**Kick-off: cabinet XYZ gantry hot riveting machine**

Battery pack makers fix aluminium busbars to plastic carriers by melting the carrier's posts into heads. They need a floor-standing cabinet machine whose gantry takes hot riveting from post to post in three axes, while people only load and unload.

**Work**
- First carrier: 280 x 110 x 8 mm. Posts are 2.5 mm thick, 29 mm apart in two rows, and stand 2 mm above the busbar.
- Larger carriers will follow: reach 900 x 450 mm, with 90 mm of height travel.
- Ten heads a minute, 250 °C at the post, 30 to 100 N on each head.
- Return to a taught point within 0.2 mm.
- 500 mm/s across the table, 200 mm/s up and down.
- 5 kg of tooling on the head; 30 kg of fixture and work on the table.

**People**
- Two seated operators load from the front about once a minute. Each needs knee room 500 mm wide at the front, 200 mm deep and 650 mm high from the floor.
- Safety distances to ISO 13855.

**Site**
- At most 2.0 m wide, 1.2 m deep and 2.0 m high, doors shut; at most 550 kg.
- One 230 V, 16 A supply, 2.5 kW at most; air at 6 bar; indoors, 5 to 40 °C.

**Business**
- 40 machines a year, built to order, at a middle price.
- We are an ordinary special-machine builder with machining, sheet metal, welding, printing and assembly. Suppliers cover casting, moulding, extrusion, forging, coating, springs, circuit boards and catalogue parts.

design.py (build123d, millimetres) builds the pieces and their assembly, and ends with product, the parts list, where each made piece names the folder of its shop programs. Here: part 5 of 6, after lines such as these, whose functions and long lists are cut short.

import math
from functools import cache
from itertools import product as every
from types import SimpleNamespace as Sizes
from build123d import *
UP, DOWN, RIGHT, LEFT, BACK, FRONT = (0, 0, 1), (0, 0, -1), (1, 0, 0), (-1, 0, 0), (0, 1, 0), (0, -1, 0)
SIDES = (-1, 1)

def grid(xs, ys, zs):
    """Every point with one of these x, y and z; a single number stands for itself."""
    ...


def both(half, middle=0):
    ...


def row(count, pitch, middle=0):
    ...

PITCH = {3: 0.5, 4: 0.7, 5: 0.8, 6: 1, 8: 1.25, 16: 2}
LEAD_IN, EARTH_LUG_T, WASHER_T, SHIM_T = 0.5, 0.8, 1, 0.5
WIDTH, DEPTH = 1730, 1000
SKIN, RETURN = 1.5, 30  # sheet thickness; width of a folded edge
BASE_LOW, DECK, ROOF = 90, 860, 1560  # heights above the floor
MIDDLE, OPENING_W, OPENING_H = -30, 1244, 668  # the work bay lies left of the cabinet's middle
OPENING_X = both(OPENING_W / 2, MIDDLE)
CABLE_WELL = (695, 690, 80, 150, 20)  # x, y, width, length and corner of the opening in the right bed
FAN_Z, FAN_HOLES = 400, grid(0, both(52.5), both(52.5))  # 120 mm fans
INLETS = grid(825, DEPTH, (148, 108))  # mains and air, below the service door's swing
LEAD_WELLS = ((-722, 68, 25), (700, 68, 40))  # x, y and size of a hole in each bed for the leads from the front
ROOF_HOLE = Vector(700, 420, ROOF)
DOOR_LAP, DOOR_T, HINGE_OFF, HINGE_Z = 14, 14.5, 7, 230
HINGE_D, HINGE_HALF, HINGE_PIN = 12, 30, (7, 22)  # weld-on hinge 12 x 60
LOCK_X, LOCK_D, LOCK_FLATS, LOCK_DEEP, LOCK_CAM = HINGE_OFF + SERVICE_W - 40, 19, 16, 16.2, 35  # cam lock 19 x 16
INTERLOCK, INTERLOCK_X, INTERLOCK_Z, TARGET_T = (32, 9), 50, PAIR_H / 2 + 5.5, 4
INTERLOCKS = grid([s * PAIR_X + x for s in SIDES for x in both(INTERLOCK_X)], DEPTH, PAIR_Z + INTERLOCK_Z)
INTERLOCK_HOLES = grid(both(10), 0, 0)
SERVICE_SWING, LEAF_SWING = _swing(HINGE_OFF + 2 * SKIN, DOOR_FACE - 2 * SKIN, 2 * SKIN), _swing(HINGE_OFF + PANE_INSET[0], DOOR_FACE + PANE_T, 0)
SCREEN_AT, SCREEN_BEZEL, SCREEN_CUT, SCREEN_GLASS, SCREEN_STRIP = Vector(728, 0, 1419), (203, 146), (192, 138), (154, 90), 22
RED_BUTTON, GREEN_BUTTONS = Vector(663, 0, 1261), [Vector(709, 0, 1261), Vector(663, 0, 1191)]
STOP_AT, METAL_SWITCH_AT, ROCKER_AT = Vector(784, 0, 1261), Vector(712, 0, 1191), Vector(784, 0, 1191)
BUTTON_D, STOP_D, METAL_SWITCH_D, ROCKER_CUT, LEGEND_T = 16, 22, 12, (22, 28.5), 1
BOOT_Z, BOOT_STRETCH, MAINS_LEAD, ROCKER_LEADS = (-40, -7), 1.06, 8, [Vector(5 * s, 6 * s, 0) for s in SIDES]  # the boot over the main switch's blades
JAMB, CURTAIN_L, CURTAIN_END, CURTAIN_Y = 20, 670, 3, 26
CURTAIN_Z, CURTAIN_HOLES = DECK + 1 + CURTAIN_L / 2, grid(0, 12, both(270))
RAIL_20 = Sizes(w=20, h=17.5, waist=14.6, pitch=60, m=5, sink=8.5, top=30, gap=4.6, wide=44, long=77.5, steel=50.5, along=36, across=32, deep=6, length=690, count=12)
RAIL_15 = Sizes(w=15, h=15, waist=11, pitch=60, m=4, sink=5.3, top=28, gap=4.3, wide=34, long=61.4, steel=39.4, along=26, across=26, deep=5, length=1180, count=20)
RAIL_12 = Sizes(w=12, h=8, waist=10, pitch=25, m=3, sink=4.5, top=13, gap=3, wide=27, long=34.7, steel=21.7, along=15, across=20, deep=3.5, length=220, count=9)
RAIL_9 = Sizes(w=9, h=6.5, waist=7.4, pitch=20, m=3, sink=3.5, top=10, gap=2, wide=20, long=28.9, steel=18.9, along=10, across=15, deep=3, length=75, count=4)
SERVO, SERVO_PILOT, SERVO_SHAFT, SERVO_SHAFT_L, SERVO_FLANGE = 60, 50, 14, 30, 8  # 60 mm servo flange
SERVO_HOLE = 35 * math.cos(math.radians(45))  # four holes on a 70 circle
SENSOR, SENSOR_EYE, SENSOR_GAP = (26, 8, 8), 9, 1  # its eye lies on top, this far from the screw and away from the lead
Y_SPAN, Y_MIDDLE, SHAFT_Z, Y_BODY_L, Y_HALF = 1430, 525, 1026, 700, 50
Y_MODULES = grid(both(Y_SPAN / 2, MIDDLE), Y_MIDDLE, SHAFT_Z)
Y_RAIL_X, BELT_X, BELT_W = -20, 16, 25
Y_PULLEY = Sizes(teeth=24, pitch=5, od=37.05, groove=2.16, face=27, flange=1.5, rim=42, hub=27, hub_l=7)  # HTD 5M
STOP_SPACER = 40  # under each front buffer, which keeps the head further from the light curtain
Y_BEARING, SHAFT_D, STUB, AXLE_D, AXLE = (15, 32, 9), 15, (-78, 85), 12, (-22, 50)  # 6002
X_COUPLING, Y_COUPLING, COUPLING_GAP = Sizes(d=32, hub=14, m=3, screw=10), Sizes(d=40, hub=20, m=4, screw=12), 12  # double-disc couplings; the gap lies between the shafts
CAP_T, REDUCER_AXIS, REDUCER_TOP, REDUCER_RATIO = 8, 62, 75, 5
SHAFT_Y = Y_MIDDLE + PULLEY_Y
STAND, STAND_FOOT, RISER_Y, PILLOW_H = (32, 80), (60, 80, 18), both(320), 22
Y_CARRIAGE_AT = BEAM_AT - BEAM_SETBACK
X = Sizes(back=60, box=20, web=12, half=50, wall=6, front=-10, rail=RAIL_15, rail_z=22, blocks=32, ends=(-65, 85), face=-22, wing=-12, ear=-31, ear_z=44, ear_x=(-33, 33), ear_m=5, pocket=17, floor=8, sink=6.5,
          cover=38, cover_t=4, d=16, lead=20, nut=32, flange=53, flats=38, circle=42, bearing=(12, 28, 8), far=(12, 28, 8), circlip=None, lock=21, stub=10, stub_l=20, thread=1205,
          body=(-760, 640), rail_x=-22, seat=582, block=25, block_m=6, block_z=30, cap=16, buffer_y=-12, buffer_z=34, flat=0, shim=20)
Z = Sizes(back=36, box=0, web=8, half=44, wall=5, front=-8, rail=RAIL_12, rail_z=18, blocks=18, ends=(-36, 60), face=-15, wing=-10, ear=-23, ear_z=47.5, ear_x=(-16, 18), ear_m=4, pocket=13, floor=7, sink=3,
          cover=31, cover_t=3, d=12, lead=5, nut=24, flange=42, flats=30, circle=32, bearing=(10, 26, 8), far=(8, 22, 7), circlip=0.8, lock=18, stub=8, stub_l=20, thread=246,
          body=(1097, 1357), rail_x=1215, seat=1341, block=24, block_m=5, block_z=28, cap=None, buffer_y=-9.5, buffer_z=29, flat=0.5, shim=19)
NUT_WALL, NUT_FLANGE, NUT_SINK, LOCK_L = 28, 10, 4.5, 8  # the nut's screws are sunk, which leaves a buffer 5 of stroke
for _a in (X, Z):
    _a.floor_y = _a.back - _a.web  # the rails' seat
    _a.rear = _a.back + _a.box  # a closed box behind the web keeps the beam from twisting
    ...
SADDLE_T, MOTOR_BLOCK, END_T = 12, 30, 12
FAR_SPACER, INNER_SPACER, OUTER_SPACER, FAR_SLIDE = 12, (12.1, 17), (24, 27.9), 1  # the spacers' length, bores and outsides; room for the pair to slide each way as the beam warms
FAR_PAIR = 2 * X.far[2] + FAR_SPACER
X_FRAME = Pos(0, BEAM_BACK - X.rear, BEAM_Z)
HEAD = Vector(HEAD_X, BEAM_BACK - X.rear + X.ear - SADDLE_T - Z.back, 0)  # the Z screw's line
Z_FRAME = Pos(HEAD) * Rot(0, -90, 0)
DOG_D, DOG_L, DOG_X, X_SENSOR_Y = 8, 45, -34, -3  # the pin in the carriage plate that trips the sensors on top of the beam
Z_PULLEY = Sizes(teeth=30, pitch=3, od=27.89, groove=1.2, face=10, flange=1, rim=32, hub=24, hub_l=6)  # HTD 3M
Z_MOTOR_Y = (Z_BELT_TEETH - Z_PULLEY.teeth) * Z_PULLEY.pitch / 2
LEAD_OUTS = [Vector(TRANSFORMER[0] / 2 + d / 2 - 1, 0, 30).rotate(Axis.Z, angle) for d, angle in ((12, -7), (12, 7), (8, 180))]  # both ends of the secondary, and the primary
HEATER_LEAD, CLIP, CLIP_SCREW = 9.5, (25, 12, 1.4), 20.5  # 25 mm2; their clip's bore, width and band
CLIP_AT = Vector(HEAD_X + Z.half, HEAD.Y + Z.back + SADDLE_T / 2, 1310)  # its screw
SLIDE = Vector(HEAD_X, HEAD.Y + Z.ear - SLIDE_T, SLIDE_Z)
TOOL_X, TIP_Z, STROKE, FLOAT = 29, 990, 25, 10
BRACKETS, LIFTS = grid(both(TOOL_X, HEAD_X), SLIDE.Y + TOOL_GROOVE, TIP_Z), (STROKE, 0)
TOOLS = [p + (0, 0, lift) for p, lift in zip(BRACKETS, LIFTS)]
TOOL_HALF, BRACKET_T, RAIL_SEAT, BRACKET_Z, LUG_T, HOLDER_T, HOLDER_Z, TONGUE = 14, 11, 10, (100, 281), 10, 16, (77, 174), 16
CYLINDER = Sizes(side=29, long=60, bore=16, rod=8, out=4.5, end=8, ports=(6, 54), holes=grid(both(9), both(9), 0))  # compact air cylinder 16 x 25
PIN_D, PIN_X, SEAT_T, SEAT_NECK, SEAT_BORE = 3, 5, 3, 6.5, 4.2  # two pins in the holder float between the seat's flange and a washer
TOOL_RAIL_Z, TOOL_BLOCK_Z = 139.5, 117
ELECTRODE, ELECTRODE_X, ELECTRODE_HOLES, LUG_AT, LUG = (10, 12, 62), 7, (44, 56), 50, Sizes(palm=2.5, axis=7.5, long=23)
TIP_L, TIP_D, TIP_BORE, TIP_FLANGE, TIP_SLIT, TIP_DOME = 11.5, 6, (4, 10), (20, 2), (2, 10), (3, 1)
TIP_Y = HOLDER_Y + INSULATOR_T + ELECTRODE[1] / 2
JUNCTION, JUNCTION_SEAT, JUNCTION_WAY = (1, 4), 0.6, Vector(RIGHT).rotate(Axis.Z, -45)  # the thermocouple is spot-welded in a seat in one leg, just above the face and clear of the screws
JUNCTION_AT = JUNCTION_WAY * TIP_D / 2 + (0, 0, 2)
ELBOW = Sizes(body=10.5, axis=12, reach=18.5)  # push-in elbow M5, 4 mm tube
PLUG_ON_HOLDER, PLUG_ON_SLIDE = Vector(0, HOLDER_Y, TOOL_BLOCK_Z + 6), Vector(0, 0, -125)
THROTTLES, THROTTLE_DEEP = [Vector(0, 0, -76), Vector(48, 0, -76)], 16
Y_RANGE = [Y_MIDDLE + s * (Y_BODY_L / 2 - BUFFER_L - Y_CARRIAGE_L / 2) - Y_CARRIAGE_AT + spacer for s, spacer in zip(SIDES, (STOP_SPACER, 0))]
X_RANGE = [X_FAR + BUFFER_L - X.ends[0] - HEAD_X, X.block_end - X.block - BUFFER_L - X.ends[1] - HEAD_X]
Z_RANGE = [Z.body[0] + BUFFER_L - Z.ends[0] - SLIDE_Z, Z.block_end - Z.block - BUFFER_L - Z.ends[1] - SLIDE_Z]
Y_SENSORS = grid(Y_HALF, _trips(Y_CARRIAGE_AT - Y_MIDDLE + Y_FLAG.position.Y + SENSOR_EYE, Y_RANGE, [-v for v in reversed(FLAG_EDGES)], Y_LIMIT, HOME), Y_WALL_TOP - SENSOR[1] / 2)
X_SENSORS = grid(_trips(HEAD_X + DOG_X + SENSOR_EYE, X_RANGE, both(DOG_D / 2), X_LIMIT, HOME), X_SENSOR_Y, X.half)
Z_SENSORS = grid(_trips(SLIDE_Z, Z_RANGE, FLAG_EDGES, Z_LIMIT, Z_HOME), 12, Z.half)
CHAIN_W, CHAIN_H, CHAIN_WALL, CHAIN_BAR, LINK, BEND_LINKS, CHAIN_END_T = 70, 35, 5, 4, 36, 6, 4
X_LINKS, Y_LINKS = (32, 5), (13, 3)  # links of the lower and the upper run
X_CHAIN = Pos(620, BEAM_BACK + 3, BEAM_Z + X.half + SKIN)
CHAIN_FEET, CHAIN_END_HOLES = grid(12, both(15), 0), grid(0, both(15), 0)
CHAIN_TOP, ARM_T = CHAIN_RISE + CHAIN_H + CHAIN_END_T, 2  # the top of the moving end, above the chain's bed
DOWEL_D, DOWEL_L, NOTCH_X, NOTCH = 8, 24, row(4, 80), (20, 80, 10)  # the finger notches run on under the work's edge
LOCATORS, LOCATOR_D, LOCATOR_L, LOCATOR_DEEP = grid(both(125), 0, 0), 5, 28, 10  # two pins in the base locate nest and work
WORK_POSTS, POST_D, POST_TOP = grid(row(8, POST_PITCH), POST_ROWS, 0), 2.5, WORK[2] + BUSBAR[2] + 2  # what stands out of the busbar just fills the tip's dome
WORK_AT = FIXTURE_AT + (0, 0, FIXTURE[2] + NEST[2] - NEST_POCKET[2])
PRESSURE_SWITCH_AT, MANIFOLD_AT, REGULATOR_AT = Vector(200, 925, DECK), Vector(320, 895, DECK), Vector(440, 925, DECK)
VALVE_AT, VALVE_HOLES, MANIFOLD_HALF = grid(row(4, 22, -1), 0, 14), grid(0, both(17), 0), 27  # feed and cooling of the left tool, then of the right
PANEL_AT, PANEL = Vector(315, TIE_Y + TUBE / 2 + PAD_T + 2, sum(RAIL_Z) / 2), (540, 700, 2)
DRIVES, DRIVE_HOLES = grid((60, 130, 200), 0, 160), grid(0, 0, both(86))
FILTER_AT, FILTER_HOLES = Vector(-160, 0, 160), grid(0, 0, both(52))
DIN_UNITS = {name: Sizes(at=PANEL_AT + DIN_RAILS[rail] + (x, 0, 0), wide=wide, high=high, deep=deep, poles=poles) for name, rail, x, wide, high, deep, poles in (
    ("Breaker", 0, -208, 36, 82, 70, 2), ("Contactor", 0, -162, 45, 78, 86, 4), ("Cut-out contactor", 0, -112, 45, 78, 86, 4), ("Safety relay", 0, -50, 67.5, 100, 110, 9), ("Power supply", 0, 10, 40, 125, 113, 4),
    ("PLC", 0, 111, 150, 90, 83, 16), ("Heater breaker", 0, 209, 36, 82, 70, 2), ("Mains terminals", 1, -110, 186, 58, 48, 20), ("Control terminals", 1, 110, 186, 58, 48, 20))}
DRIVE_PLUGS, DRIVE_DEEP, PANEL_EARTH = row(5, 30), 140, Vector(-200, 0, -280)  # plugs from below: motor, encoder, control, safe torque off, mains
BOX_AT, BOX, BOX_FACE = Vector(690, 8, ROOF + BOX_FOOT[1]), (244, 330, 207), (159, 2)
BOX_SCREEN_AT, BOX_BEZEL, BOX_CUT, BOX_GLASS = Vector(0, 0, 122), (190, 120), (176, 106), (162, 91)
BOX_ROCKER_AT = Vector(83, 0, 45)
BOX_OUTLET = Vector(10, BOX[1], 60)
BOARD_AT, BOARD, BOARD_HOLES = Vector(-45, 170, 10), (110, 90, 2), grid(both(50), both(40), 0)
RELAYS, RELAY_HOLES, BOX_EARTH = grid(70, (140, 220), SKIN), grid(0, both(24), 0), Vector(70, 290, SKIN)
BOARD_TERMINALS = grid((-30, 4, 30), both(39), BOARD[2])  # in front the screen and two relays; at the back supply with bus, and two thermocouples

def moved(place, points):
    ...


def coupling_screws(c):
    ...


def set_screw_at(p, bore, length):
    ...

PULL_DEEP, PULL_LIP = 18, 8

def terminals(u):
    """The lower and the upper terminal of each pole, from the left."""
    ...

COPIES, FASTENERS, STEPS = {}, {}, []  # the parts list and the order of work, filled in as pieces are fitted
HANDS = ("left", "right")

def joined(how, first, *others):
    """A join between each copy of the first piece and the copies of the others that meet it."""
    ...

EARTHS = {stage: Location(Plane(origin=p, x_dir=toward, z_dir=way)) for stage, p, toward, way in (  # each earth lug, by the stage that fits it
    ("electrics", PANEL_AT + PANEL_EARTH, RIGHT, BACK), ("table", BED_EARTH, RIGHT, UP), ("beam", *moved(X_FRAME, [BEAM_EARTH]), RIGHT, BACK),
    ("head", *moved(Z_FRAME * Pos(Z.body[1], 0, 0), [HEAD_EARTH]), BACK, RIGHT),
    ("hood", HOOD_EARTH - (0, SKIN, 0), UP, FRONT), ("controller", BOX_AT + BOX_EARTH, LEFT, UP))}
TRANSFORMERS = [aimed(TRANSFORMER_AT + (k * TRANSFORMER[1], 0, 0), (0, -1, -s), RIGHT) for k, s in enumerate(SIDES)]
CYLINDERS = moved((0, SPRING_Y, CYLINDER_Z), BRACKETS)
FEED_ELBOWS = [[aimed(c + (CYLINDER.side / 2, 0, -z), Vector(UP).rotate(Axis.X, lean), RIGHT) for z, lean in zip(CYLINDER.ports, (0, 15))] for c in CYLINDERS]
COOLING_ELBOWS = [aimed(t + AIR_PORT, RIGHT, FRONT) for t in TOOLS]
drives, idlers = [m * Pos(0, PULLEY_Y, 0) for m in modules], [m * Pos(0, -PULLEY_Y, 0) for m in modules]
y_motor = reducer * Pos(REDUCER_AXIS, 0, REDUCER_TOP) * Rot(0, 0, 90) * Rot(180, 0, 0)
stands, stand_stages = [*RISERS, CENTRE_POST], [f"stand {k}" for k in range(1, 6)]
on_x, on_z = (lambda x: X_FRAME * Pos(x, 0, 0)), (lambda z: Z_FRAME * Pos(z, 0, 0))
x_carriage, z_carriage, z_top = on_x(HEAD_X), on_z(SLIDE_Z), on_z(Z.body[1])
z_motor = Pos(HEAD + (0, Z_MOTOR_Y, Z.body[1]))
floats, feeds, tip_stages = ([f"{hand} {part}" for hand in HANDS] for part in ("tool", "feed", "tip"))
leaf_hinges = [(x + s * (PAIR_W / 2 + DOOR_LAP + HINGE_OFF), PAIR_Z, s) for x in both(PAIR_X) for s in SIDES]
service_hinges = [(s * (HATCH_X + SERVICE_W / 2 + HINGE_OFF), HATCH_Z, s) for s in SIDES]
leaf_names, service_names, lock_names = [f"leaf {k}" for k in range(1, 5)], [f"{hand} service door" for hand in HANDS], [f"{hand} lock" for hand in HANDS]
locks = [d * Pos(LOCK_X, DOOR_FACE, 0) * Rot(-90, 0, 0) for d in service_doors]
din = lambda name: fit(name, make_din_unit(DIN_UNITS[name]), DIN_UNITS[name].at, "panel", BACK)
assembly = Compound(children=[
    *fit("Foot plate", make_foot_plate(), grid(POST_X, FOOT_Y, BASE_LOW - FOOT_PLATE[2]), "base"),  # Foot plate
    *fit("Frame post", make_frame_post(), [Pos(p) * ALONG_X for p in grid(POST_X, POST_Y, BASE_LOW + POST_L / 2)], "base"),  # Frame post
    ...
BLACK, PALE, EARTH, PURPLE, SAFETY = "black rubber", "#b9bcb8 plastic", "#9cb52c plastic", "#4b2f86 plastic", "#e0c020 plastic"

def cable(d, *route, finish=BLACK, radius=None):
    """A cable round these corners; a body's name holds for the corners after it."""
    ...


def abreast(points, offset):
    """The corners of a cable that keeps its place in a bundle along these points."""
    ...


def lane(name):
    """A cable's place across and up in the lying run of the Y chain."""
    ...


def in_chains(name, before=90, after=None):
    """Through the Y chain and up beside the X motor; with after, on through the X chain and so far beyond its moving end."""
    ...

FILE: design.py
def wiring():
    slots_left = iter(grid(row(7, 10, CABLE_WELL[0]), row(11, 11, CABLE_WELL[1] + 6), DECK)[::2])
    levels = iter(range(10**3))
    terminal = lambda name, pole, upper=0: DIN_UNITS[name].at + terminals(DIN_UNITS[name])[2 * pole + upper]
    plug = lambda drive, k: PANEL_AT + DRIVES[drive] + (0, DRIVE_DEEP + 15, DRIVE_PLUGS[k])
    at = lambda p, x=None, y=None, z=None: Vector(*(old if new is None else new for old, new in zip(Vector(p), (x, y, z))))

    def out_of(start):
        """Straight back from a terminal, clear of the units."""
        return [start, at(start, y=825 + next(levels) % 16 * 7)]

    def jumper(d, a, b, finish=BLACK):
        y = max(a.Y, b.Y, 750) + 40 + next(levels) % 6 * 6
        return cable(d, a, at(a, y=y), at(b, y=y), b, finish=finish)

    def up_well(start, high=925):
        slot, route = next(slots_left), out_of(start)
        return [*route, at(route[1], x=slot.X), at(slot, z=780), at(slot, z=high)]

    def up_front(start, side, offset, high):
        hole, route = Vector(*LEAD_WELLS[side][:2], 0) + offset, out_of(start)
        return [*route, at(route[1], x=hole.X), at(hole, z=600 + 2 * offset[1]), at(hole, z=high)]

    def from_base(start, name, after=None):
        route = in_chains(name, after=after)
        return [*up_well(start), at(route[0], y=840, z=925), *route]

    def from_valve(port, name, after):
        """Forward from the manifold, and along the bed between the cable well and the riser."""
        route, y = in_chains(name, 30, after), 792 - lane(name).X / 2
        return [port, at(port, y=y), at(port, x=620, y=y), at(route[0], y=y), *route]

    def over_roof(offset, x, low):
        """From inside the heat controller, through the roof and down the right rear corner."""
        outlet = BOX_AT + BOX_OUTLET
        route = abreast([outlet - (0, 45, 0), at(outlet, y=ROOF_HOLE.Y), ROOF_HOLE - (0, 0, 50), at(ROOF_HOLE, y=520, z=ROOF - 50)], offset)
        return [*route, at(route[-1], x=x, y=975), at(route[-1], x=x, y=975, z=low)]

    def from_roof(inside, offset, name, after):
        route = in_chains(name, 150, after)
        return [*inside, *over_roof(offset, route[0].X, route[0].Z), *route]

    board = [BOX_AT + BOARD_AT + p + (0, math.copysign(4, p.Y), 4) for p in BOARD_TERMINALS]
    relay = lambda k, x, y: BOX_AT + RELAYS[k] + (14 * x, 22 * y, 25)
    earth = lambda stage: moved(EARTHS[stage], [(38, 0, 2), (14, 0, 2)])
    raised = lambda p, high: [p, p + (0, 0, high)]
    box_rocker, blades = BOX_AT + BOX_ROCKER_AT + (0, 26, 0), [ROCKER_AT + (p.X, 26, p.Y) for p in ROCKER_LEADS]
    filter_ends = [PANEL_AT + FILTER_AT + (x, 45, z) for x, z in ((-15, 30), (15, -30))]
    y_plugs = [Vector(Y_MODULES[1].X + Y_HALF + REDUCER_AXIS + 11, SHAFT_Y + SERVO / 2 + 7, SHAFT_Z + REDUCER_TOP + z) for z in (35, 92)]
    x_plugs = moved(X_FRAME, grid([X.body[1] + MOTOR_BLOCK + x for x in (35, 92)], 0, SERVO / 2 + 12))
    z_plugs = [HEAD + (SERVO / 2 + 12, Z_MOTOR_Y, Z.body[1] - z) for z in (35, 94)]
    cables = []

    # Mains and the plate's own wiring
    mains, air = INLETS
    cables += [
        cable(10, (1000, 1500, 5), (mains.X, 1200, 5), at(mains, y=1100), at(mains, y=880), at(mains, y=880, z=240), (PANEL_AT.X - 190, 880, 240), at(terminal("Mains terminals", 1), y=800), terminal("Mains terminals", 1)),
        jumper(7, terminal("Mains terminals", 1, 1), terminal("Breaker", 0)),
        cable(MAINS_LEAD, *up_front(terminal("Breaker", 0, 1), 1, (10, 6, 0), 1100), at(blades[0], y=92), blades[0]),
        cable(MAINS_LEAD, *up_front(filter_ends[0], 1, (10, -4, 0), 1120), at(blades[1], y=80), blades[1]),
        jumper(7, filter_ends[1], terminal("Mains terminals", 4, 1)), jumper(6, terminal("Mains terminals", 5, 1), terminal("Power supply", 0)),
        *[jumper(6, terminal("Mains terminals", 6 + k, 1), plug(k, 4)) for k in range(3)], *[jumper(5, terminal("PLC", k, 1), plug(k, 2), PALE) for k in range(3)],
        jumper(6, terminal("Mains terminals", 9, 1), terminal("Contactor", 0, 1)), jumper(6, terminal("Contactor", 0), terminal("Cut-out contactor", 0)), jumper(6, terminal("Cut-out contactor", 0, 1), terminal("Heater breaker", 0)),
        jumper(4, terminal("Power supply", 3, 1), terminal("Control terminals", 0, 1)), jumper(4, terminal("Control terminals", 8, 1), terminal("PLC", 15)),
        jumper(4, terminal("Control terminals", 1, 1), terminal("Safety relay", 8)), *[jumper(5, terminal("Safety relay", 5 + k, 1), plug(k, 3), SAFETY) for k in range(3)],
        jumper(4, terminal("Safety relay", 8, 1), terminal("Contactor", 3, 1), SAFETY), jumper(4, terminal("Safety relay", 6), terminal("Cut-out contactor", 3), SAFETY),
        jumper(4, terminal("Safety relay", 7), terminal("PLC", 14), SAFETY), jumper(3, terminal("PLC", 14, 1), terminal("Cut-out contactor", 3, 1)),
        cable(3, terminal("Mains terminals", 12), terminal("Mains terminals", 12) + (0, 30, 0), *earth("electrics"), finish=EARTH),
        cable(3, *up_well(terminal("Mains terminals", 13)), (733, 780, 925), (733, 880, 925), *earth("table"), finish=EARTH),
        cable(3, *up_well(terminal("Mains terminals", 14), 940), (733, 780, 940), (733, 900, 950), *earth("hood"), finish=EARTH),
        cable(3, *(route := from_base(terminal("Mains terminals", 17), "beam earth")), at(route[-1], z=1132), at(route[-1], y=414, z=1132), (760, 416, 1132), (700, 466, 1122), *earth("beam"), finish=EARTH),
        cable(3, *from_base(terminal("Mains terminals", 16), "head earth", 103), *earth("head"), finish=EARTH),
        *[cable(4, *(route := out_of(terminal("Control terminals", 3 + k))), at(route[1], x=s * 700), (s * 700, DEPTH / 2, FAN_Z), (s * (WIDTH / 2 - SKIN - 25), DEPTH / 2, FAN_Z)) for k, s in enumerate(SIDES)],
    ]

    # Controls and guards
    fronts = [(7, terminal("PLC", 3, 1), SCREEN_AT + (0, 42, -30)), (5, terminal("Safety relay", 0, 1), STOP_AT + (0, 14 + 1.5 * STOP_D, 0)), (4, terminal("Safety relay", 1, 1), METAL_SWITCH_AT + (0, 14 + 1.5 * METAL_SWITCH_D, 0)),
              *[(4, terminal("PLC", 4 + k, 1), p + (0, 14 + 1.5 * BUTTON_D, 0)) for k, p in enumerate((RED_BUTTON, *GREEN_BUTTONS))]]
    for (d, start, end), offset in zip(fronts, ((0, 8, 0), (1, 0, 0), (2, -8, 0), (-7, 6, 0), (-6, 0, 0), (-5, -8, 0))):
        route = up_front(start, 1, offset, 1110)
        cables.append(cable(d, *route, at(end, y=route[-1].Y + 12), end, finish=PALE))
    for k, x in enumerate((OPENING_X[0] - 14, OPENING_X[1] + 14)):
        route = up_front(terminal("Safety relay", k), k, (3 - 17 * k, 0, 0), 900)
        cables.append(cable(4, *route, at(route[-1], x=x), (x, CURTAIN_Y + 6, 900)))
    for k, p in enumerate(INTERLOCKS):
        start, inner = terminal("Safety relay", 2 + k % 3, k < 3), 5 * (k in (1, 2))
        corner = Vector(math.copysign(738 + inner, p.X), 980 - inner, p.Z)
        route = [*up_well(start, 945), at(corner, y=780, z=945), at(corner, z=945)] if p.X > 0 else up_front(start, 0, (-6, inner - 2, 0), p.Z)
        cables.append(cable(4, *route, corner, at(corner, x=p.X), p, finish=PALE, radius=14))
    header = ROOF - 15
    cables.append(cable(4, *up_front(terminal("Control terminals", 6), 1, (-12, -7, 0), 1100), (612, 65, 1160), (612, 65, header), (560, 15, header), (45, 15, header), (45, 60, header), (45, 100, 1525), (11, 100, 1525), finish=PALE))

    # Heat controller
    for d, start, offset, x, inside in ((7, terminal("Heater breaker", 0, 1), (8, 0, 0), 818, [box_rocker - (5, 0, 6), box_rocker + (-5, 60, -6)]), (6, terminal("Control terminals", 7), (-8, 0, 0), 825, [board[1], board[1] + (0, 40, 0)])):
        cables.append(cable(d, *inside, *over_roof(offset, x, 950), (x, 850, 950), *up_well(start, 950)[::-1]))
    cables += [cable(5, board[0], board[0] - (0, 40, 0), at(board[0], y=90, z=BOX_AT.Z + 92), BOX_AT + BOX_SCREEN_AT + (0, 90, -30), BOX_AT + BOX_SCREEN_AT + (0, 40, -30), finish=PALE),
               cable(3, *earth("controller")[::-1], *over_roof((0, 0, -10), 830, 950), (830, 850, 950), *up_well(terminal("Mains terminals", 15), 950)[::-1], finish=EARTH)]
    for k in range(2):
        cables += [cable(3, board[2 + 2 * k], board[2 + 2 * k] - (0, 25, 0), at(board[2 + 2 * k], z=BOX_AT.Z + 55) - (0, 25, 0), *raised(relay(k, -1, -1), 28)[::-1], finish=PALE),
                   cable(3, box_rocker + (5 - 10 * k, 0, 6), box_rocker + (5 - 10 * k, 40, 6), *raised(relay(k, 1, 1), 24 + 10 * k)[::-1])]

    # Y axis
    for k, (d, end) in enumerate(zip((7, 6), y_plugs)):
        x = end.X + 30 + 10 * k
        cables.append(cable(d, *up_well(plug(0, k), 935), (x, 780, 935), at(end, x=x, z=935), at(end, x=x), end))
    for k, p in enumerate(moved(Y_MODULES[1], Y_SENSORS)):
        end, low = p + (SENSOR[2] / 2, SENSOR[0] / 2, 0), 965 + 5 * k
        cables.append(cable(3, *up_well(terminal("PLC", k), low), at(end, z=low) + (0, 14, 0), end + (0, 14, 0), end))

    # X axis
    for k, (d, name, end) in enumerate(zip((7, 6), ("X motor", "X encoder"), x_plugs)):
        route, high = from_base(plug(1, k), name), 1238 - 13 * k
        cables.append(cable(d, *route, at(route[-1], z=high), at(end, z=high), end))
    for k, p in enumerate(moved(X_FRAME, X_SENSORS)):  # tied down on the chain tray
        route, end = from_base(terminal("PLC", 3 + k), f"X sensor {k}"), p + (SENSOR[0] / 2, 0, 5)
        along = at(end, y=410 - 4 * k, z=X_CHAIN.position.Z + 1.6)
        cables.append(cable(3, *route, at(route[-1], z=1215 - 4 * k), at(along, x=770, z=1215 - 4 * k), at(along, x=680, z=1215 - 4 * k), at(along, x=650), at(along, x=end.X + 45), end + (20, 0, 0), end))

    # Z axis
    cables += [cable(7, *from_base(plug(2, 0), "Z motor", 150), at(z_plugs[0], x=-202), z_plugs[0]),
               cable(6, *from_base(plug(2, 1), "Z encoder", 125), (-170, 420, 1350), at(z_plugs[1], x=-172), z_plugs[1])]
    for k, p in enumerate(moved(Z_FRAME, Z_SENSORS)):  # between the motor and the transformers, to the head's left side
        route, end, high = from_base(terminal("PLC", 6 + k), f"Z sensor {k}", 112 + 4 * k), p + (-SENSOR[2] / 2, SENSOR[0] / 2, 0), 1350 - 3.5 * k
        loop = [(-364, 330, 1318), (-398, 330, 1275), (-392, 335, 1175), (-368, 341, 1150), at(end, y=341)] if k == 0 else [at(end, x=-359, y=372), at(end, y=345)]
        cables.append(cable(3, *route, at(route[-1], y=417, z=high), at(route[-1], x=-364 + 2 * k, y=417, z=high), *loop, end))

    # Heaters: the four short leads pass the clip and hang in one deep loop to the tools, with slack for the lowest Z and the feed; the lead to the nearest lug lies outermost
    clip = CLIP_AT + (CLIP[0] / 2 + CLIP[2], 0, -CLIP_SCREW)
    hanging = [clip + (0, 35, 0), clip - (0, 60, 0), (-150, 300, 1220), (-153, 222, 1200), (-225, 219, 1196)]
    over_head = [(-240, 400, 1402), (-212, 330, 1402), (-212, 228, 1385), (-226, 224, 1325)]
    for k, (tool, name) in enumerate(zip(TOOLS, ("left tool", "right tool"))):
        *secondary, primary = moved(TRANSFORMERS[k], LEAD_OUTS)
        route = from_roof(raised(relay(k, -1, 1), 34), (0, 0, 10 - 8 * k), f"primary {k}", 170 - 15 * k)
        cables.append(cable(6, *route, at(primary, x=route[-1].X), primary))
        for s in SIDES:
            outer = s * SIDES[k]
            start, bundle = max(secondary, key=lambda p: outer * p.Y), abreast(hanging, Vector(outer, 0, -SIDES[k]) * (HEATER_LEAD / 2 + 0.1))
            lug = tool + (s * (ELECTRODE_X + ELECTRODE[0] / 2 + LUG.axis), TIP_Y, TIP_L + LUG_AT + LUG.long)
            high = 1211 - 12 * (2 * k + (s > 0))  # three of them cross in front of the tools, one above the other
            reach = [(-245, 212, high - 5)] if k and s > 0 else [(-225, 217, high), (lug.X + 4 * s, 217 - 5 * k, high - 6 - 12 * k)]
            cables.append(cable(HEATER_LEAD, "carriage", start, at(start, x=-222 + 6 * outer), *bundle[:2], "slide", *bundle[2:4], *reach, name, lug + (0, 0, 42), lug))

        # Thermocouples, with slack for the feed where the plug is on the slide plate
        route = from_roof([board[3 + 2 * k], board[3 + 2 * k] + (0, 30, 0)], (-5 + 10 * k, 0, -7), f"thermocouple {k}", 108)
        socket, junction = (SLIDE + PLUG_ON_SLIDE, tool + PLUG_ON_HOLDER)[k] + (0, -4, 0), tool + (0, TIP_Y, 0) + JUNCTION_AT + JUNCTION_WAY * (JUNCTION[1] - JUNCTION_SEAT)
        if k == 0:
            entry = [*abreast(over_head, (-6, 0, -4.5)), "slide", at(socket, y=248, z=1300) - (6.5, 0, 0), socket + (-6.5, 0, 130), socket + (-6.5, 0, 30)]
            wire = [socket - (0, 0, 30), socket + (-4, 22, -55), name, tool + (22, -8, 40), tool + (20, -30, 16)]
        else:
            entry = [(-222, 420, 1367), (-222, 305, 1367), (-226, 296, 1305), "slide", (-175, 228, 1180), name, socket + (38, -2, 56), socket + (0, 0, 50), socket + (0, 0, 30)]
            wire = [socket - (0, 0, 10), tool + (-9, -42, 108), tool + (-12, -42, 55), tool + (0, -44, 16)]
        cables += [cable(3, *route, *entry), cable(1, ("slide", name)[k], socket - (0, 0, 5), *wire, junction + JUNCTION_WAY * 8, junction, finish=PURPLE)]

        # Air: each cylinder's two tubes and its sensor, and the cooling air by way of its throttle
        feed, cooling = (MANIFOLD_AT + (VALVE_AT[2 * k + j].X, -MANIFOLD_HALF, 7) for j in range(2))
        into = lambda elbow, lead: moved(elbow, [(ELBOW.reach + lead, 0, ELBOW.axis), (ELBOW.reach, 0, ELBOW.axis)])
        for j, elbow in enumerate(FEED_ELBOWS[k]):
            cables.append(cable(4, *from_valve(feed + (10 * j - 5, 0, 0), f"feed {k} {j}", 104), *abreast(over_head, (4.2 * j - 2, 0, 4.2 * k)), "slide", *into(elbow, 24 + 44 * j)))
        switch, throttle = CYLINDERS[k] + (0, -CYLINDER.side / 2 - 1, 24 - CYLINDER.long), SLIDE + THROTTLES[k] + (0, 5 - THROTTLE_DEEP, 6)
        outlet = [at(throttle, z=1150), throttle + (3, -49, -38)] if k == 0 else [at(throttle, z=1140), throttle + (24, -15, -80)]  # the left tool is up, so its tube bows forward with the slack for its feed
        cables += [cable(3, *from_base(terminal("PLC", 11 + k), f"switch {k}", 104), *abreast(over_head, (4.2 * k - 2, 0, -4.2)), "slide", at(switch, y=216, z=1300 - 8 * k), at(switch, y=216), switch),
                   cable(4, *from_valve(cooling, f"cooling {k}", 104), *abreast(over_head, (-6.2, 0, 4.2 * k)), "slide", at(throttle, y=250, z=1300), *raised(throttle + (0, 0, 14), 60)[::-1]),
                   cable(4, "slide", throttle - (0, 0, 14), *outlet, name, *into(COOLING_ELBOWS[k], (41, 24)[k]), finish=PALE)]
    for k, p in enumerate(VALVE_AT):
        coil = MANIFOLD_AT + p + (0, 42, 38)
        cables.append(cable(4, *up_well(terminal("PLC", 8 + k, 1), 905), (600, 790 + 4 * k, 905), (540, coil.Y - 14 + 4.5 * k, 906), at(coil, x=400, z=938 - 4 * k), at(coil, z=938 - 4 * k), coil))
    inlet = REGULATOR_AT + (40, 0, 20)
    cables += [cable(8, (1100, 1450, 4), (air.X + 70, 1160, 4), at(air, y=1070), at(air, y=820), at(air, y=820, z=300), (690, 759, 300), (690, 759, 895), (560, 759, 890), at(inlet, x=560), inlet),
               cable(8, REGULATOR_AT + (0, -21, 22), REGULATOR_AT + (0, -90, 22), MANIFOLD_AT + (54, -60, 7), MANIFOLD_AT + (54, -MANIFOLD_HALF, 7)),
               cable(4, MANIFOLD_AT + (-70, 20, 7), PRESSURE_SWITCH_AT + (26, -10, 7)),
               cable(4, *up_well(terminal("PLC", 10), 885), (580, 800, 880), (480, 818, 876), PRESSURE_SWITCH_AT + (15, -107, 16), PRESSURE_SWITCH_AT + (15, -18, 8)),
               jumper(4, terminal("Safety relay", 5), terminal("PLC", 12, 1), SAFETY)]  # 24 V for the outputs of the two feed valves
    return cables


# ---------------------------------------------------------------- product

GREY, AMBER, WHITE = "#c9ccc3 paint", "#c08a26 paint", "#e8e9e6 paint"
STEEL, SHEET, ALLOY, PROFILE, SHAFTING = "mild steel S235", "steel DC01", "aluminium 6061-T6", "aluminium 6063-T6", "hardened shaft steel"


def made(material, finish, *names, **more):
    return {name: {"folder": name.lower().replace(" ", "_"), "material": material, "finish": finish, **more} for name in names}


def bought(what, material, finish, grams=None, threads=None, **more):
    return {"bought": what, "material": material, "finish": finish, **({"grams": grams} if grams else {}), **({"threads": threads} if threads else {}), **more}


def threads(points, way, d, length, pitch=None, male=False):
    """Threads that start at the points and run along the way."""
    return [{"male": male, "d": d, "pitch": pitch or PITCH[d], "from": Vector(p), "to": Vector(p) + Vector(way) * length} for p in points]


ORIGIN = [(0, 0, 0)]


def guide(name, what, r, rail_grams, block_grams):
    what = f"profile rail and carriage {what}, {r.length} long"
    return {f"{name} rail": bought(what, "bearing steel", "ground steel", rail_grams),
            f"{name} block": bought(what, "bearing steel", "ground steel", block_grams, threads(grid(both(r.along / 2), both(r.across / 2), r.top), DOWN, r.m, r.deep))}


def bearing(name, what, grams):
    return {f"{name} outer": bought(what, "bearing steel", "ground steel", 0.7 * grams), f"{name} inner": bought(what, "bearing steel", "ground steel", 0.3 * grams)}


def screw_set(name, a, screw_grams, nut_grams):
    what, journal = f"ball screw and nut {a.d} x {a.lead}, C7, thread {a.thread} long, with grease nipple", a.bearing[0]
    far_thread = [] if a.circlip else threads([(0, 0, 1 - a.thread - FAR_PAIR)], DOWN, a.far[0], LOCK_L + 3, 1, True)
    return {f"{name} screw": bought(what, "bearing steel", "bright steel", screw_grams, threads([(0, 0, 2 * a.bearing[2] - 1)], UP, journal, LOCK_L + 3, 1, True) + far_thread),
            f"{name} nut": bought(what, "bearing steel", "grey steel", nut_grams),
            f"{name} lock nut": bought(f"precision lock nut M{journal}x1", "steel", "black steel", 12, threads(ORIGIN, UP, journal, LOCK_L, 1)),
            f"{name} shim": bought(f"shim ring {a.shim} x {a.bearing[1]} x {SHIM_T}, steel, DIN 988", "steel", "bright steel"),
            **({f"{name} circlip": bought(f"external circlip DIN 471 {a.far[0]}", "spring steel", "black steel", 0.3, flexible=True)} if a.circlip else {})}


def servo(name, what, grams):
    return {f"{name} motor": bought(what, "aluminium", "black paint", grams - 300), f"{name} rotor": bought(what, "steel", "bright steel", 300)}


def cable_chain(name, links):
    what, end = f"cable chain 27 x 50, R70, {sum(links) + BEND_LINKS} links, with end brackets and strain relief combs", ((links[1] - links[0]) * LINK, 0, CHAIN_TOP)
    return {f"{name} chain run": bought(what, "PA6", "black plastic"), f"{name} chain loop": bought(what, "PA6", "black plastic", None, threads(moved(end, CHAIN_END_HOLES), DOWN, 4, CHAIN_END_T + 2))}


def thrust(torque, lead, efficiency):
    """Rated and peak force of an axis that moves by lead for each turn of its motor."""
    rated = int(2000 * math.pi * torque * efficiency / lead)
    return {"rated": rated, "peak": 3 * rated}


def control(what, d, finish, grams):
    return bought(what, "PA6", finish, grams, threads(ORIGIN, DOWN, d, 14, 1, True))


def panel_nut(d, high, pitch=1):
    return bought(f"panel nut M{d}x{pitch}", "brass", "nickel", None, threads(ORIGIN, UP, d, high, pitch))


def screen_unit(what, cut, finish):
    return bought(what, "ABS", finish, 560, [t for s in SIDES for t in threads(grid(s * (cut[0] / 2 - 0.5), both(20), -12), (-s, 0, 0), 3, 7)])


def pulley(what, p, bore, grams):
    return bought(what, "aluminium 6061", "aluminium", grams, threads([set_screw_at(p, bore, 0)], RIGHT, 4, (p.hub - bore) / 2))


REDUCER, IDLER, PILLOW = "right-angle planetary reducer 60 mm, 5:1, keyed hollow output 15", "toothed idler HTD 5M, 24 teeth, on two sealed 6001 bearings", "pillow block bearing KP002, bore 15"
HINGE, CAM_LOCK, FOOT, ROCKER = "weld-on lift-off hinge 12 x 60 with welding lugs, pin 7", "cam lock 19 x 16, quarter turn", "levelling foot M16, steel base 100, rubber pad, 800 kg", "lit rocker switch 2-pole 250 V 16 A, cut-out 22 x 28.5"
BUTTON, STOP = "push button 16 mm, momentary, 24 V 3 A", "mushroom emergency stop switch, 22 mm barrel, 40 mm head, twist release, 24 V, two NC contacts"
TOUCH, BOX_TOUCH = "7-inch touch screen HMI, 24 V 10 W", "7-inch serial touch display, RS-485, 24 V 5 W"
FEED = "compact air cylinder 16 x 25, inside thread M4, with 24 V position sensor"
coupling_threads = lambda c: threads([(p.X, 0.75, p.Z) for p in coupling_screws(c)], BACK, c.m, 8)
magnet_threads = lambda deep: threads(moved((0, -SKIN, 0), INTERLOCK_HOLES), FRONT, 3, deep)

PIECES = {
    **made(STEEL, GREY, "Foot plate", "Frame post", "Long rail", "Cross rail", "Frame tie", "Table pad", "Panel pad", "Bed bearer", "Left bed", "Right bed", "Hood post", "Roof rail"),
    **made(SHEET, GREY, "Floor pan", "Knee liner", "Knee roof", "Front skin", "Rear skin", "Side skin", "Service door", "Fascia", "Hood side", "Side hatch", "Rear wall", "Door surround", "Roof"),
    **made(SHEET, AMBER, "Door leaf"),
    **made(SHEET, WHITE, "Controller chassis", "Controller cover"),
    **made(SHEET, "black paint", "X chain arm", "Y chain arm"), **made(STEEL, "black paint", "Transformer plate"),
    **made(SHEET, "zinc steel", "Chain tray"),
    **made("brass C260", "brass", "Sensor flag"),
    **made("galvanised steel DX51D", "zinc steel", "Electrical plate"),
    **made("acrylic", "#2462c4 clear", "Window"),
    **made("acrylic", "#2a86c2 plastic", "Controller face"),
    **made(ALLOY, "#77838c anodised", "Table"),
    **made(ALLOY, "aluminium", "Fixture base", "Riser", "Centre post", "Stand foot", "Y carriage", "Idler housing", "Drive housing", "Pulley cap", "Belt clamp", "End plate", "Beam foot", "Beam angle",
           "X carriage", "X bearing block", "X far block", "X bearing cap", "X motor block", "X end cap", "Carriage plate", "Z bearing block", "Z carriage", "Z bottom plate", "Z top plate",
           "Slide plate", "Tool bracket", "Tool holder"),
    **made(PROFILE, "aluminium", "Y body", "Beam", "Beam cover", "Z body", "Z cover"),
    **made("aluminium 5052-H32", "aluminium", "Y cover"),
    **made("steel C45", "ground steel", "Pulley shaft"), **made("steel C45", "zinc steel", "Idler axle"), **made(SHAFTING, "ground steel", "Cross shaft"),
    **made("PA12", "black plastic", "Belt cover"),
    **made("phenolic laminate", "#b8431f plastic", "Fixture nest"),
    **made("phenolic laminate", "black plastic", "Insulator"),
    **made("copper", "gold", "Electrode"),
    **made("stainless steel 304", "stainless", "Tip", "Blow pipe"),
    **made("spring steel", "black steel", "Tool spring"),
    **made("brass C360", "brass", "Spring seat"),
    **made("FR4", "green plastic", "Heater board"),
    **FASTENERS,
    "Foot nut": {"bought": "ISO4032 M16"}, "Nut M4": {"bought": "ISO4032 M4"}, "Nut M5": {"bought": "ISO4032 M5"}, "Nut M6": {"bought": "ISO4032 M6"}, "Washer M5": {"bought": "ISO7089 M5"},
    **{f"Large washer M{m}": bought(f"large or penny washer ISO7093 M{m}, {size}, zinc steel", "steel", "zinc steel") for m, size in ((4, "12 x 1"), (6, "18 x 1.6"), (8, "24 x 2"))},
    "Wave washer": bought("wave spring washer for bearing 6201, 31.6 x 26.4 x 0.4, 50 N", "spring steel", "bright steel", 0.74, flexible=True),
    "Clinch nut": {"bought": "CLINCH M4"}, "Standoff": {"bought": "STANDOFF M3x10"}, "Rubber foot": bought("self-adhesive rubber foot 12 x 4", "rubber", "black rubber"),
    "Fixture dowel": {"bought": f"ISO2338 {DOWEL_D}x{DOWEL_L}"}, "Locating pin": {"bought": f"ISO2338 {LOCATOR_D}x{LOCATOR_L}"}, "Stop pin": {"bought": f"ISO2338 {PIN_D}x{HOLDER_T}"}, "Sensor dog": {"bought": f"ISO2338 {DOG_D}x{DOG_L}"},
    "Key": bought("parallel key DIN 6885 A 5 x 5 x 20", "steel", "bright steel"),
    "Spacer": bought("spacer ring 15 x 20 x 3", "steel", "bright steel"),
    "Levelling foot": bought(FOOT, "steel", "chrome", 620, threads([(0, 0, 46)], UP, 16, 59, male=True)), "Foot pad": bought(FOOT, "rubber", "black rubber", 35),
    "Buffer": bought("polyurethane buffer 10 x 15, M4 stud", "TPU", "black rubber", 3, threads(ORIGIN, DOWN, 4, 7, male=True)),
    "Stop spacer": bought(f"hexagon spacer M4 x {STOP_SPACER}, 7 across flats, stud and inside thread", "steel", "zinc steel", 13, threads(ORIGIN, DOWN, 4, 8, male=True) + threads([(0, 0, STOP_SPACER)], DOWN, 4, 10)),
    **guide("Y", "20, standard", RAIL_20, 1520, 300), **guide("X", "15, standard", RAIL_15, 1710, 180),
    **guide("Z", "miniature 12", RAIL_12, 143, 34), **guide("Tool", "miniature 9", RAIL_9, 29, 16),
    **bearing("Y bearing", "ball bearing 6002-2RS, 15 x 32 x 9", 30), **bearing("X bearing", "angular contact bearing 7001, 12 x 28 x 8", 22), **bearing("X far", "angular contact bearing 7001-2RS, 12 x 28 x 8, paired back to back, light preload", 22),
    **{f"X {side} spacer": bought(f"{side} ring spacer for a 7001 pair, {d[0]:.0f} x {d[1]:.0f} x {FAR_SPACER}, lengths matched within 0.002", "steel", "ground steel") for side, d in (("inner", INNER_SPACER), ("outer", OUTER_SPACER))},
    **bearing("Z bearing", "angular contact bearing 7000, 10 x 26 x 8", 19), **bearing("Z far", "ball bearing 608-2RS, 8 x 22 x 7", 12),
    **screw_set("X", X, 1880, 230), **screw_set("Z", Z, 235, 130),
    **servo("Y", "AC servo motor 60 mm, 230 V 400 W, 1.27 N m, 17-bit encoder, for Y", 1300),
    **servo("X", "AC servo motor 60 mm, 230 V 400 W, 1.27 N m, 17-bit encoder, for X", 1300),
    **servo("Z", "AC servo motor 60 mm, 230 V 200 W, 0.64 N m, 17-bit encoder, 24 V spring-applied brake", 1200),
    "Reducer": bought(REDUCER, "aluminium", "grey steel", 1300, threads(grid(both(SERVO_HOLE, REDUCER_AXIS), both(SERVO_HOLE), REDUCER_TOP), DOWN, 5, 12)),
    "Reducer output": bought(REDUCER, "steel", "bright steel", 140), "Reducer input": bought(REDUCER, "steel", "bright steel", 150),
    "Y coupling": bought("double-disc clamp coupling 40 x 52, 12 N m, bores 15 and 15 with keyways", "aluminium", "black steel", 135, coupling_threads(Y_COUPLING)),
    "X coupling": bought("double-disc clamp coupling 32 x 40, 4 N m, bores 10 and 14", "aluminium", "aluminium", 65, coupling_threads(X_COUPLING)),
    "Y pulley": pulley("timing pulley HTD 5M, 24 teeth, 25 mm belt, bore 15, keyway", Y_PULLEY, SHAFT_D, 75),
    "Screw pulley": pulley("timing pulley HTD 3M, 30 teeth, 9 mm belt, plain bore 8, hub 24", Z_PULLEY, Z.stub, 24),
    "Motor pulley": pulley("timing pulley HTD 3M, 30 teeth, 9 mm belt, bore 14, keyway", Z_PULLEY, SERVO_SHAFT, 19),
    "Idler": bought(IDLER, "aluminium", "aluminium", 70), "Idler sleeve": bought(IDLER, "steel", "bright steel", 40),

    "Y belt": bought("timing belt HTD 5M, steel cords, 25 wide, cut 1650 long from the roll", "rubber", "black rubber", 170, flexible=True),
    "Z belt": bought("timing belt HTD 3M, 9 wide, 255 long, 85 teeth", "rubber", "black rubber", 6, flexible=True),
    "Pillow block": bought(PILLOW, "zinc", "grey steel", 70), "Pillow ring": bought(PILLOW, "bearing steel", "bright steel", 35, threads([(12, 0, PILLOW_H + SHAFT_D / 2)], UP, 4, 4)),
    **cable_chain("X", X_LINKS), **cable_chain("Y", Y_LINKS),
    "Axis sensor": bought("inductive proximity sensor 8 x 8 x 26, 24 V, 3 mm on all metals", "PBT", "black plastic", 12),
    "Hinge pin": bought(HINGE, STEEL, GREY), "Hinge socket": bought(HINGE, STEEL, AMBER),
    "Flush pull": bought("flush pull handle 40 x 76 with a finger lip", "ABS", "black plastic", 22, threads([(0, -PULL_DEEP, 0)], BACK, 4, 5)), "Pull strap": bought("fixing strap of a flush pull", "steel", "zinc steel"),
    "Door switch": bought("coded door safety switch, 24 V, 2 NC", "PBT", "black plastic", 20, threads(INTERLOCK_HOLES, BACK, 3, 8)),
    "Door target": bought("coded magnet for a door safety switch, two M3 inserts", "PBT", "black plastic", 5, magnet_threads(TARGET_T)),
    "Door catch": bought("magnetic door catch, holds 20 N, two M3 inserts", "ABS", "black plastic", 12, magnet_threads(8)),
    "Lock barrel": bought(CAM_LOCK, "zinc", "chrome", 22, threads(ORIGIN, DOWN, LOCK_D, LOCK_DEEP - 0.2, 1, True)), "Lock core": bought(CAM_LOCK, "zinc", "chrome", 14, threads([(0, 0, -LOCK_DEEP - 2)], UP, 4, 8)),
    "Lock cam": bought("cam 35 for a cam lock", "steel", "zinc steel"), "Lock nut": panel_nut(LOCK_D, 4),
    "Touch screen": screen_unit(TOUCH, SCREEN_CUT, "#3c3e42 plastic"), "Touch glass": bought(TOUCH, "glass", "#858998 plastic", 70),
    "Controller screen": screen_unit(BOX_TOUCH, BOX_CUT, "#4aa3bf plastic"), "Controller glass": bought(BOX_TOUCH, "glass", "#646b74 plastic", 70),
    "Screen clamp": bought("panel clamp for a touch screen, 1.5 mm panel", "PA6", "black plastic"), "Controller clamp": bought("panel clamp for a touch screen, 3.5 mm panel", "PA6", "black plastic"),
    "Push button": control(BUTTON, BUTTON_D, "black plastic", 14), "Red cap": bought(BUTTON, "PC", "#a3121c plastic"), "Green cap": bought(BUTTON, "PC", "#0c7040 plastic"), "Button nut": panel_nut(BUTTON_D, 4),
    "Legend holder": bought("legend plate holder 16 mm", "ABS", "black plastic"), "Legend insert": bought("self-adhesive legend plate 22 x 8", "ABS", "#d9d56a plastic"),
    "Stop button": control(STOP, STOP_D, "black plastic", 40), "Stop head": bought(STOP, "PC", "#d8302c plastic"), "Stop nut": panel_nut(STOP_D, 5),
    "Reset switch": control("metal push button 12 mm, momentary, 24 V 2 A", METAL_SWITCH_D, "stainless", 10), "Reset nut": panel_nut(METAL_SWITCH_D, 3),
    "Rocker case": bought(ROCKER, "PA6", "black plastic", 10), "Rocker": bought(ROCKER, "PC", "#a8121e plastic"),
    "Rocker boot": bought("push-on insulating boot for a rocker switch 22 x 28.5", "silicone", "black rubber"),
    "Light curtain": bought("safety light curtain bar, type 4, 14 mm resolution, 670 long with no dead zone, 11 ms, 24 V", "aluminium", "#d8b020 paint", 600, threads(CURTAIN_HOLES, LEFT, 4, 8)),
    "Lamp": bought("LED machine light 24 V 5 W, 300 long", "PC", "white plastic", 140),
    "Fan": bought("fan 120 x 25, 24 V 3 W", "PBT", "black plastic", 150),  # the left one draws in, the right one blows out
    "Cable gland": bought("cable gland M20x1.5", "PA6", "black plastic", 9, threads(ORIGIN, DOWN, 20, 9, 1.5, True)), "Gland nut": panel_nut(20, 6, 1.5),
    "Controller gland": bought("cable gland M40x1.5 with a multi-cable insert", "PA6", "black plastic", 60, threads(ORIGIN, DOWN, 40, 15, 1.5, True)), "Controller gland nut": panel_nut(40, 9.5, 1.5),
    "Grommet": bought("rubber grommet 40 x 32 x 1.5", "rubber", "black rubber"), "Left grommet": bought("rubber grommet 25 x 21 x 10", "rubber", "black rubber"),
    "Right grommet": bought("rubber grommet 40 x 36 x 10", "rubber", "black rubber"), "Edge trim": bought("rubber edge trim for 10 mm plate, cut 425 long", "rubber", "black rubber"),
    "Servo drive": bought("AC servo drive 230 V 400 W, 2.8 A, 8.4 A peak, quick-stop input, safe torque off, brake output", "PC", "#33363b plastic", 900),
    "Mains filter": bought("mains filter 250 V 20 A", "steel", "zinc steel", 350),
    "DIN rail": bought("DIN rail 35 x 7.5, 490 long", "steel", "zinc steel"),
    "Breaker": bought("circuit breaker 2-pole 230 V 16 A", "PA6", "white plastic", 220), "Heater breaker": bought("circuit breaker 2-pole 230 V 4 A, curve D", "PA6", "white plastic", 220),
    **dict.fromkeys(("Contactor", "Cut-out contactor"), bought("contactor 3-pole 230 V 9 A with mirror contact, 24 V coil", "PA6", "grey plastic", 480)),
    "Safety relay": bought("programmable safety relay 24 V, two-channel inputs, instant and delayed outputs, 15 ms", "PA6", "#e0c020 plastic", 300), "Power supply": bought("power supply 230 V to 24 V 5 A 120 W", "PC", "aluminium", 600),
    "PLC": bought("PLC 24 V, 24 inputs, 16 outputs, 3 pulse axes, RS-485", "PC", "#4a4d52 plastic", 600),
    "Mains terminals": bought("terminal blocks 4 mm2, 20 ways, with earth terminals", "PA6", "grey plastic", 260), "Control terminals": bought("terminal blocks 2.5 mm2, 20 ways, fused", "PA6", "grey plastic", 240),
    "Pulse transformer": bought("ring-core pulse heating transformer 230 V to 1.1 V, 120 VA, 220 VA at 30% duty, with thermal fuse", "steel", "black plastic", 1300),
    "Lead clip": bought("cable clip for four heater leads, bore 25, M5", "PA6", "black plastic", 2.3),
    "Heater relay": bought("solid-state relay 230 V 25 A, phase-angle firing, 24 V pulse-width input", "PBT", "black plastic", 100),
    "Cable lug": bought("crimp cable lug 25 mm2, M5, with heat-shrink sleeve", "copper", "black plastic", 11),
    "Earth lug": bought("ring terminal M4 with toothed lock washer, for an earth wire", "brass", "nickel"),
    "Thermocouple plug": bought("miniature thermocouple plug and socket, type E", "PA6", "#4b2f86 plastic", 6),
    "Thermocouple": bought("thermocouple type E, welded junction 1 mm, glass-braid lead", "stainless steel", "stainless"),
    "Tool cylinder": bought(FEED, "aluminium", "aluminium", 97, threads(CYLINDER.holes, DOWN, 4, 8) + threads(grid(CYLINDER.side / 2, 0, [-z for z in CYLINDER.ports]), LEFT, 5, 5)),
    "Cylinder rod": bought(FEED, "stainless steel", "stainless", 20, threads(ORIGIN, UP, 4, 10)), "Cylinder sensor": bought(FEED, "PA6", "black plastic", 2),
    "Air elbow": bought("push-in elbow M5, 4 mm tube, swivelling, 10 bar", "PBT", "white plastic", 4, threads(ORIGIN, DOWN, 5, 4, male=True)),
    "Air throttle": bought("in-line air flow regulator, 4 mm push-in", "PBT", "white plastic", 9),
    "Pressure switch": bought("digital air pressure switch 24 V, 10 bar", "ABS", "white plastic", 90),
    "Manifold": bought("valve manifold, 4 stations, 4 mm push-in outlets with exhaust throttles", "aluminium", "aluminium", 280, threads([p + h for p in VALVE_AT for h in VALVE_HOLES], DOWN, 3, 8)),
    "Air valve": bought("solenoid air valve 5/2, spring return, 24 V 3 W", "aluminium", "#1e2a28 plastic", 110),
    "Regulator": bought("air filter regulator 6 bar, 8 mm inlet", "aluminium", "aluminium", 220),
    "Busbar carrier": bought("battery busbar carrier with posts, the work", "PC", "black plastic", prop=True), "Busbar": bought("aluminium busbar, the work", "aluminium", "aluminium", prop=True),
}

if __name__ == "__main__":
    # The stages in turn; one with a way in is built aside first, and may have stages of its own.
    lowered = {"path": [[0, 0, HINGE_PIN[1] + 2], [0, 120, 0]]}
    STAGES = {
        "base": None, "rear skin": (BACK, 60), "skins": None, "panel": {"path": [[0, 20, 0], [0, 0, 800]]}, "electrics": None, **dict.fromkeys(service_names, lowered), "locks": None, "table": None,
        **dict.fromkeys(stand_stages, (UP, 200)), "y modules": None, "left idler": (FRONT, 100), "right idler": (FRONT, 100),
        "left housing": None, "left shaft": (RIGHT, 200), "left bearing": None, "cross shaft": {"path": [[30, 0, 0], [0, 0, 200]]}, "right drive": (RIGHT, 200), "y drive": None,
        "x module": (UP, 200), "x motor": (RIGHT, 100), "beam": None, "carriage plate": (FRONT, 80), "carriage screws": None,
        "z module": (FRONT, 100), "z body": None, "z slide": {"path": [[0, 0, -186], [0, -150, 0]]}, "z axis": None, "z motor": (UP, 200), "top screws": None, "z belt": (UP, 60), "head": None, "transformers": (BACK, 250), "brackets": None,
        **dict.fromkeys(floats, (FRONT, 80)), **dict.fromkeys(tip_stages, (DOWN, 30)), "tools": None,
        "hood": (UP, 750), "hood bolts": None, **dict.fromkeys(leaf_names, lowered), "controller": (UP, 100), "work": None,
    }
    INNER_STAGES = {"right drive": {"right housing": None, "right shaft": (RIGHT, 200), "right bearing": None}}

    def ordered(stages):
        order = []
        for stage, way_in in stages.items():
            steps = [step for s, step in STEPS if s == stage] + ordered(INNER_STAGES.get(stage, {}))
            way_in = {"from": way_in[0], "travel": way_in[1]} if isinstance(way_in, tuple) else way_in
            order += [{"group": stage, "steps": steps}, {"put": [f"@{stage}"], **way_in}] if way_in else steps
        return order

    def spins(name, parent, place, axis):
        return {"name": name, "type": "hinge", "on": parent, "moves": name, "at": place.position, "axis": axis}

    def swings(name, hinge, most, **more):
        x, z, s = hinge
        return {"name": name, "type": "hinge", "on": "frame", "moves": name, "at": (x, DEPTH + HINGE_OFF, z), "axis": (0, 0, -s), "range": [0, most], "lifts_off": True, **more}

    def rivet(post, *used):
        """The first of the tools used goes over a post; they are fed down, sink on their posts against their springs, ease off and lift."""
        to = WORK_AT + post + (0, 0, POST_TOP - TIP_DOME[1] / 2) - BRACKETS[used[0]] - (0, TIP_Y, 0)
        fed = {name: STROKE * (k not in used) - LIFTS[k] for k, name in enumerate(feeds)}
        pressed = lambda by: {"Z": to.Z - by, **{floats[k]: by for k in used}}
        return [{"move": {"X": to.X, "Y": to.Y, **fed}, "seconds": 0.5}, {"move": {"Z": to.Z}, "seconds": 0.3},
                {"move": pressed(4), "seconds": 0.3}, {"move": pressed(0), "seconds": 0.15}, {"move": {"Z": -50}, "seconds": 0.25}]

    product = {
        "name": "Cabinet XYZ gantry hot riveting machine",
        "yearly": 40,
        "pieces": PIECES,
        "bodies": {body: [copy for copy, c in COPIES.items() if c.body == body] for body in dict.fromkeys(c.body for c in COPIES.values())},
        "joins": [
            # MIG on the frame; stitch welds on the skins, ground flush where they show
            *joined("weld", "Frame post", "Foot plate", "Long rail", "Cross rail"), *joined("weld", "Floor pan", "Foot plate"), *joined("weld", "Long rail", "Cross rail", "Table pad", "Bed bearer", "Front skin", "Rear skin"),
            *joined("weld", "Frame tie", "Cross rail", "Panel pad"), *joined("weld", "Bed bearer", "Left bed", "Right bed"), *joined("weld", "Knee liner", "Floor pan", "Knee roof", "Front skin"),
            *joined("weld", "Side skin", "Front skin", "Rear skin", "Floor pan"), *joined("weld", "Hood side", "Fascia", "Rear wall", "Roof"), *joined("weld", "Roof", "Fascia", "Rear wall", "Roof rail"),
            *joined("weld", "Rear wall", "Door surround", "Hood post"), *joined("weld", "Hinge pin", "Rear wall", "Rear skin"), *joined("weld", "Hinge socket", "Door leaf", "Service door"),
            *joined("press", "Clinch nut", "Door leaf", "Controller chassis", "Rear wall", "Rear skin", "Hood side", "Electrical plate"), *joined("press", "Standoff", "Controller chassis"),
            *joined("press", "Fixture dowel", "Table"), *joined("press", "Locating pin", "Fixture base"), *joined("press", "Stop pin", "Tool holder"), *joined("press", "Sensor dog", "Carriage plate"),
            *joined("glue", "Blow pipe", "Tool holder"), *joined("weld", "Thermocouple", "Tip"), *joined("press", "Rocker boot", "Rocker case"),
            *joined("press", "Y bearing inner", "Pulley shaft"), *joined("press", "Z far inner", "Z screw"),
            *joined("clamp", "Y coupling", "Pulley shaft", "Cross shaft"), *joined("clamp", "X coupling", "X screw", "X rotor"),
            *joined("snap", "DIN rail", *DIN_UNITS), *joined("glue", "Legend insert", "Legend holder"),
            ["Rocker case-1", "Fascia-1", "snap"], ["Rocker case-2", "Controller chassis-1", "snap"],
            *joined("glue", "Controller chassis", "Controller face", "Rubber foot"), *joined("rests", "Rubber foot", "Roof"),
            *joined("rests", "Busbar carrier", "Fixture nest"), *joined("rests", "Busbar", "Busbar carrier"),
        ],
        "joints": [
            {"name": "Y", "type": "slide", "on": "frame", "moves": "beam", "at": (MIDDLE, Y_CARRIAGE_AT, SHAFT_Z), "axis": BACK, "range": Y_RANGE},
            {"name": "X", "type": "slide", "on": "beam", "moves": "carriage", "at": x_carriage.position, "axis": RIGHT, "range": X_RANGE},
            {"name": "Z", "type": "slide", "on": "carriage", "moves": "slide", "at": z_carriage.position, "axis": UP, "range": Z_RANGE},  # a tip that is fed down lands at -90; the 15 below that are taken up by its float, then by its cylinder
            *[{"name": name, "type": "slide", "on": "slide", "moves": name, "at": at, "axis": UP, "range": [-lift, STROKE - lift]} for name, at, lift in zip(feeds, CYLINDERS, LIFTS)],
            *[{"name": name, "type": "slide", "on": feed, "moves": name, "at": tool + (0, -RAIL_SEAT, TOOL_BLOCK_Z), "axis": UP, "range": [0, FLOAT]} for name, feed, tool in zip(floats, feeds, TOOLS)],
            spins("cross shaft", "frame", drives[1], RIGHT), spins("y rotor", "frame", y_motor, UP), *[spins(f"{hand} idler", "frame", i * Pos(BELT_X, 0, 0), RIGHT) for hand, i in zip(HANDS, idlers)],
            spins("x screw", "beam", on_x(X.seat), RIGHT), spins("z screw", "carriage", on_z(Z.seat), UP), spins("z rotor", "carriage", z_motor, UP),
            *[swings(name, hinge, LEAF_SWING) for name, hinge in zip(leaf_names, leaf_hinges)],  # each is kept shut by its magnetic catch
            *[swings(name, hinge, SERVICE_SWING, after={lock: 90}) for name, hinge, lock in zip(service_names, service_hinges, lock_names)],
            *[{"name": name, "type": "hinge", "on": door_name, "moves": name, "at": lock.position, "axis": BACK, "range": [0, 90]} for name, door_name, lock in zip(lock_names, service_names, locks)],
        ],
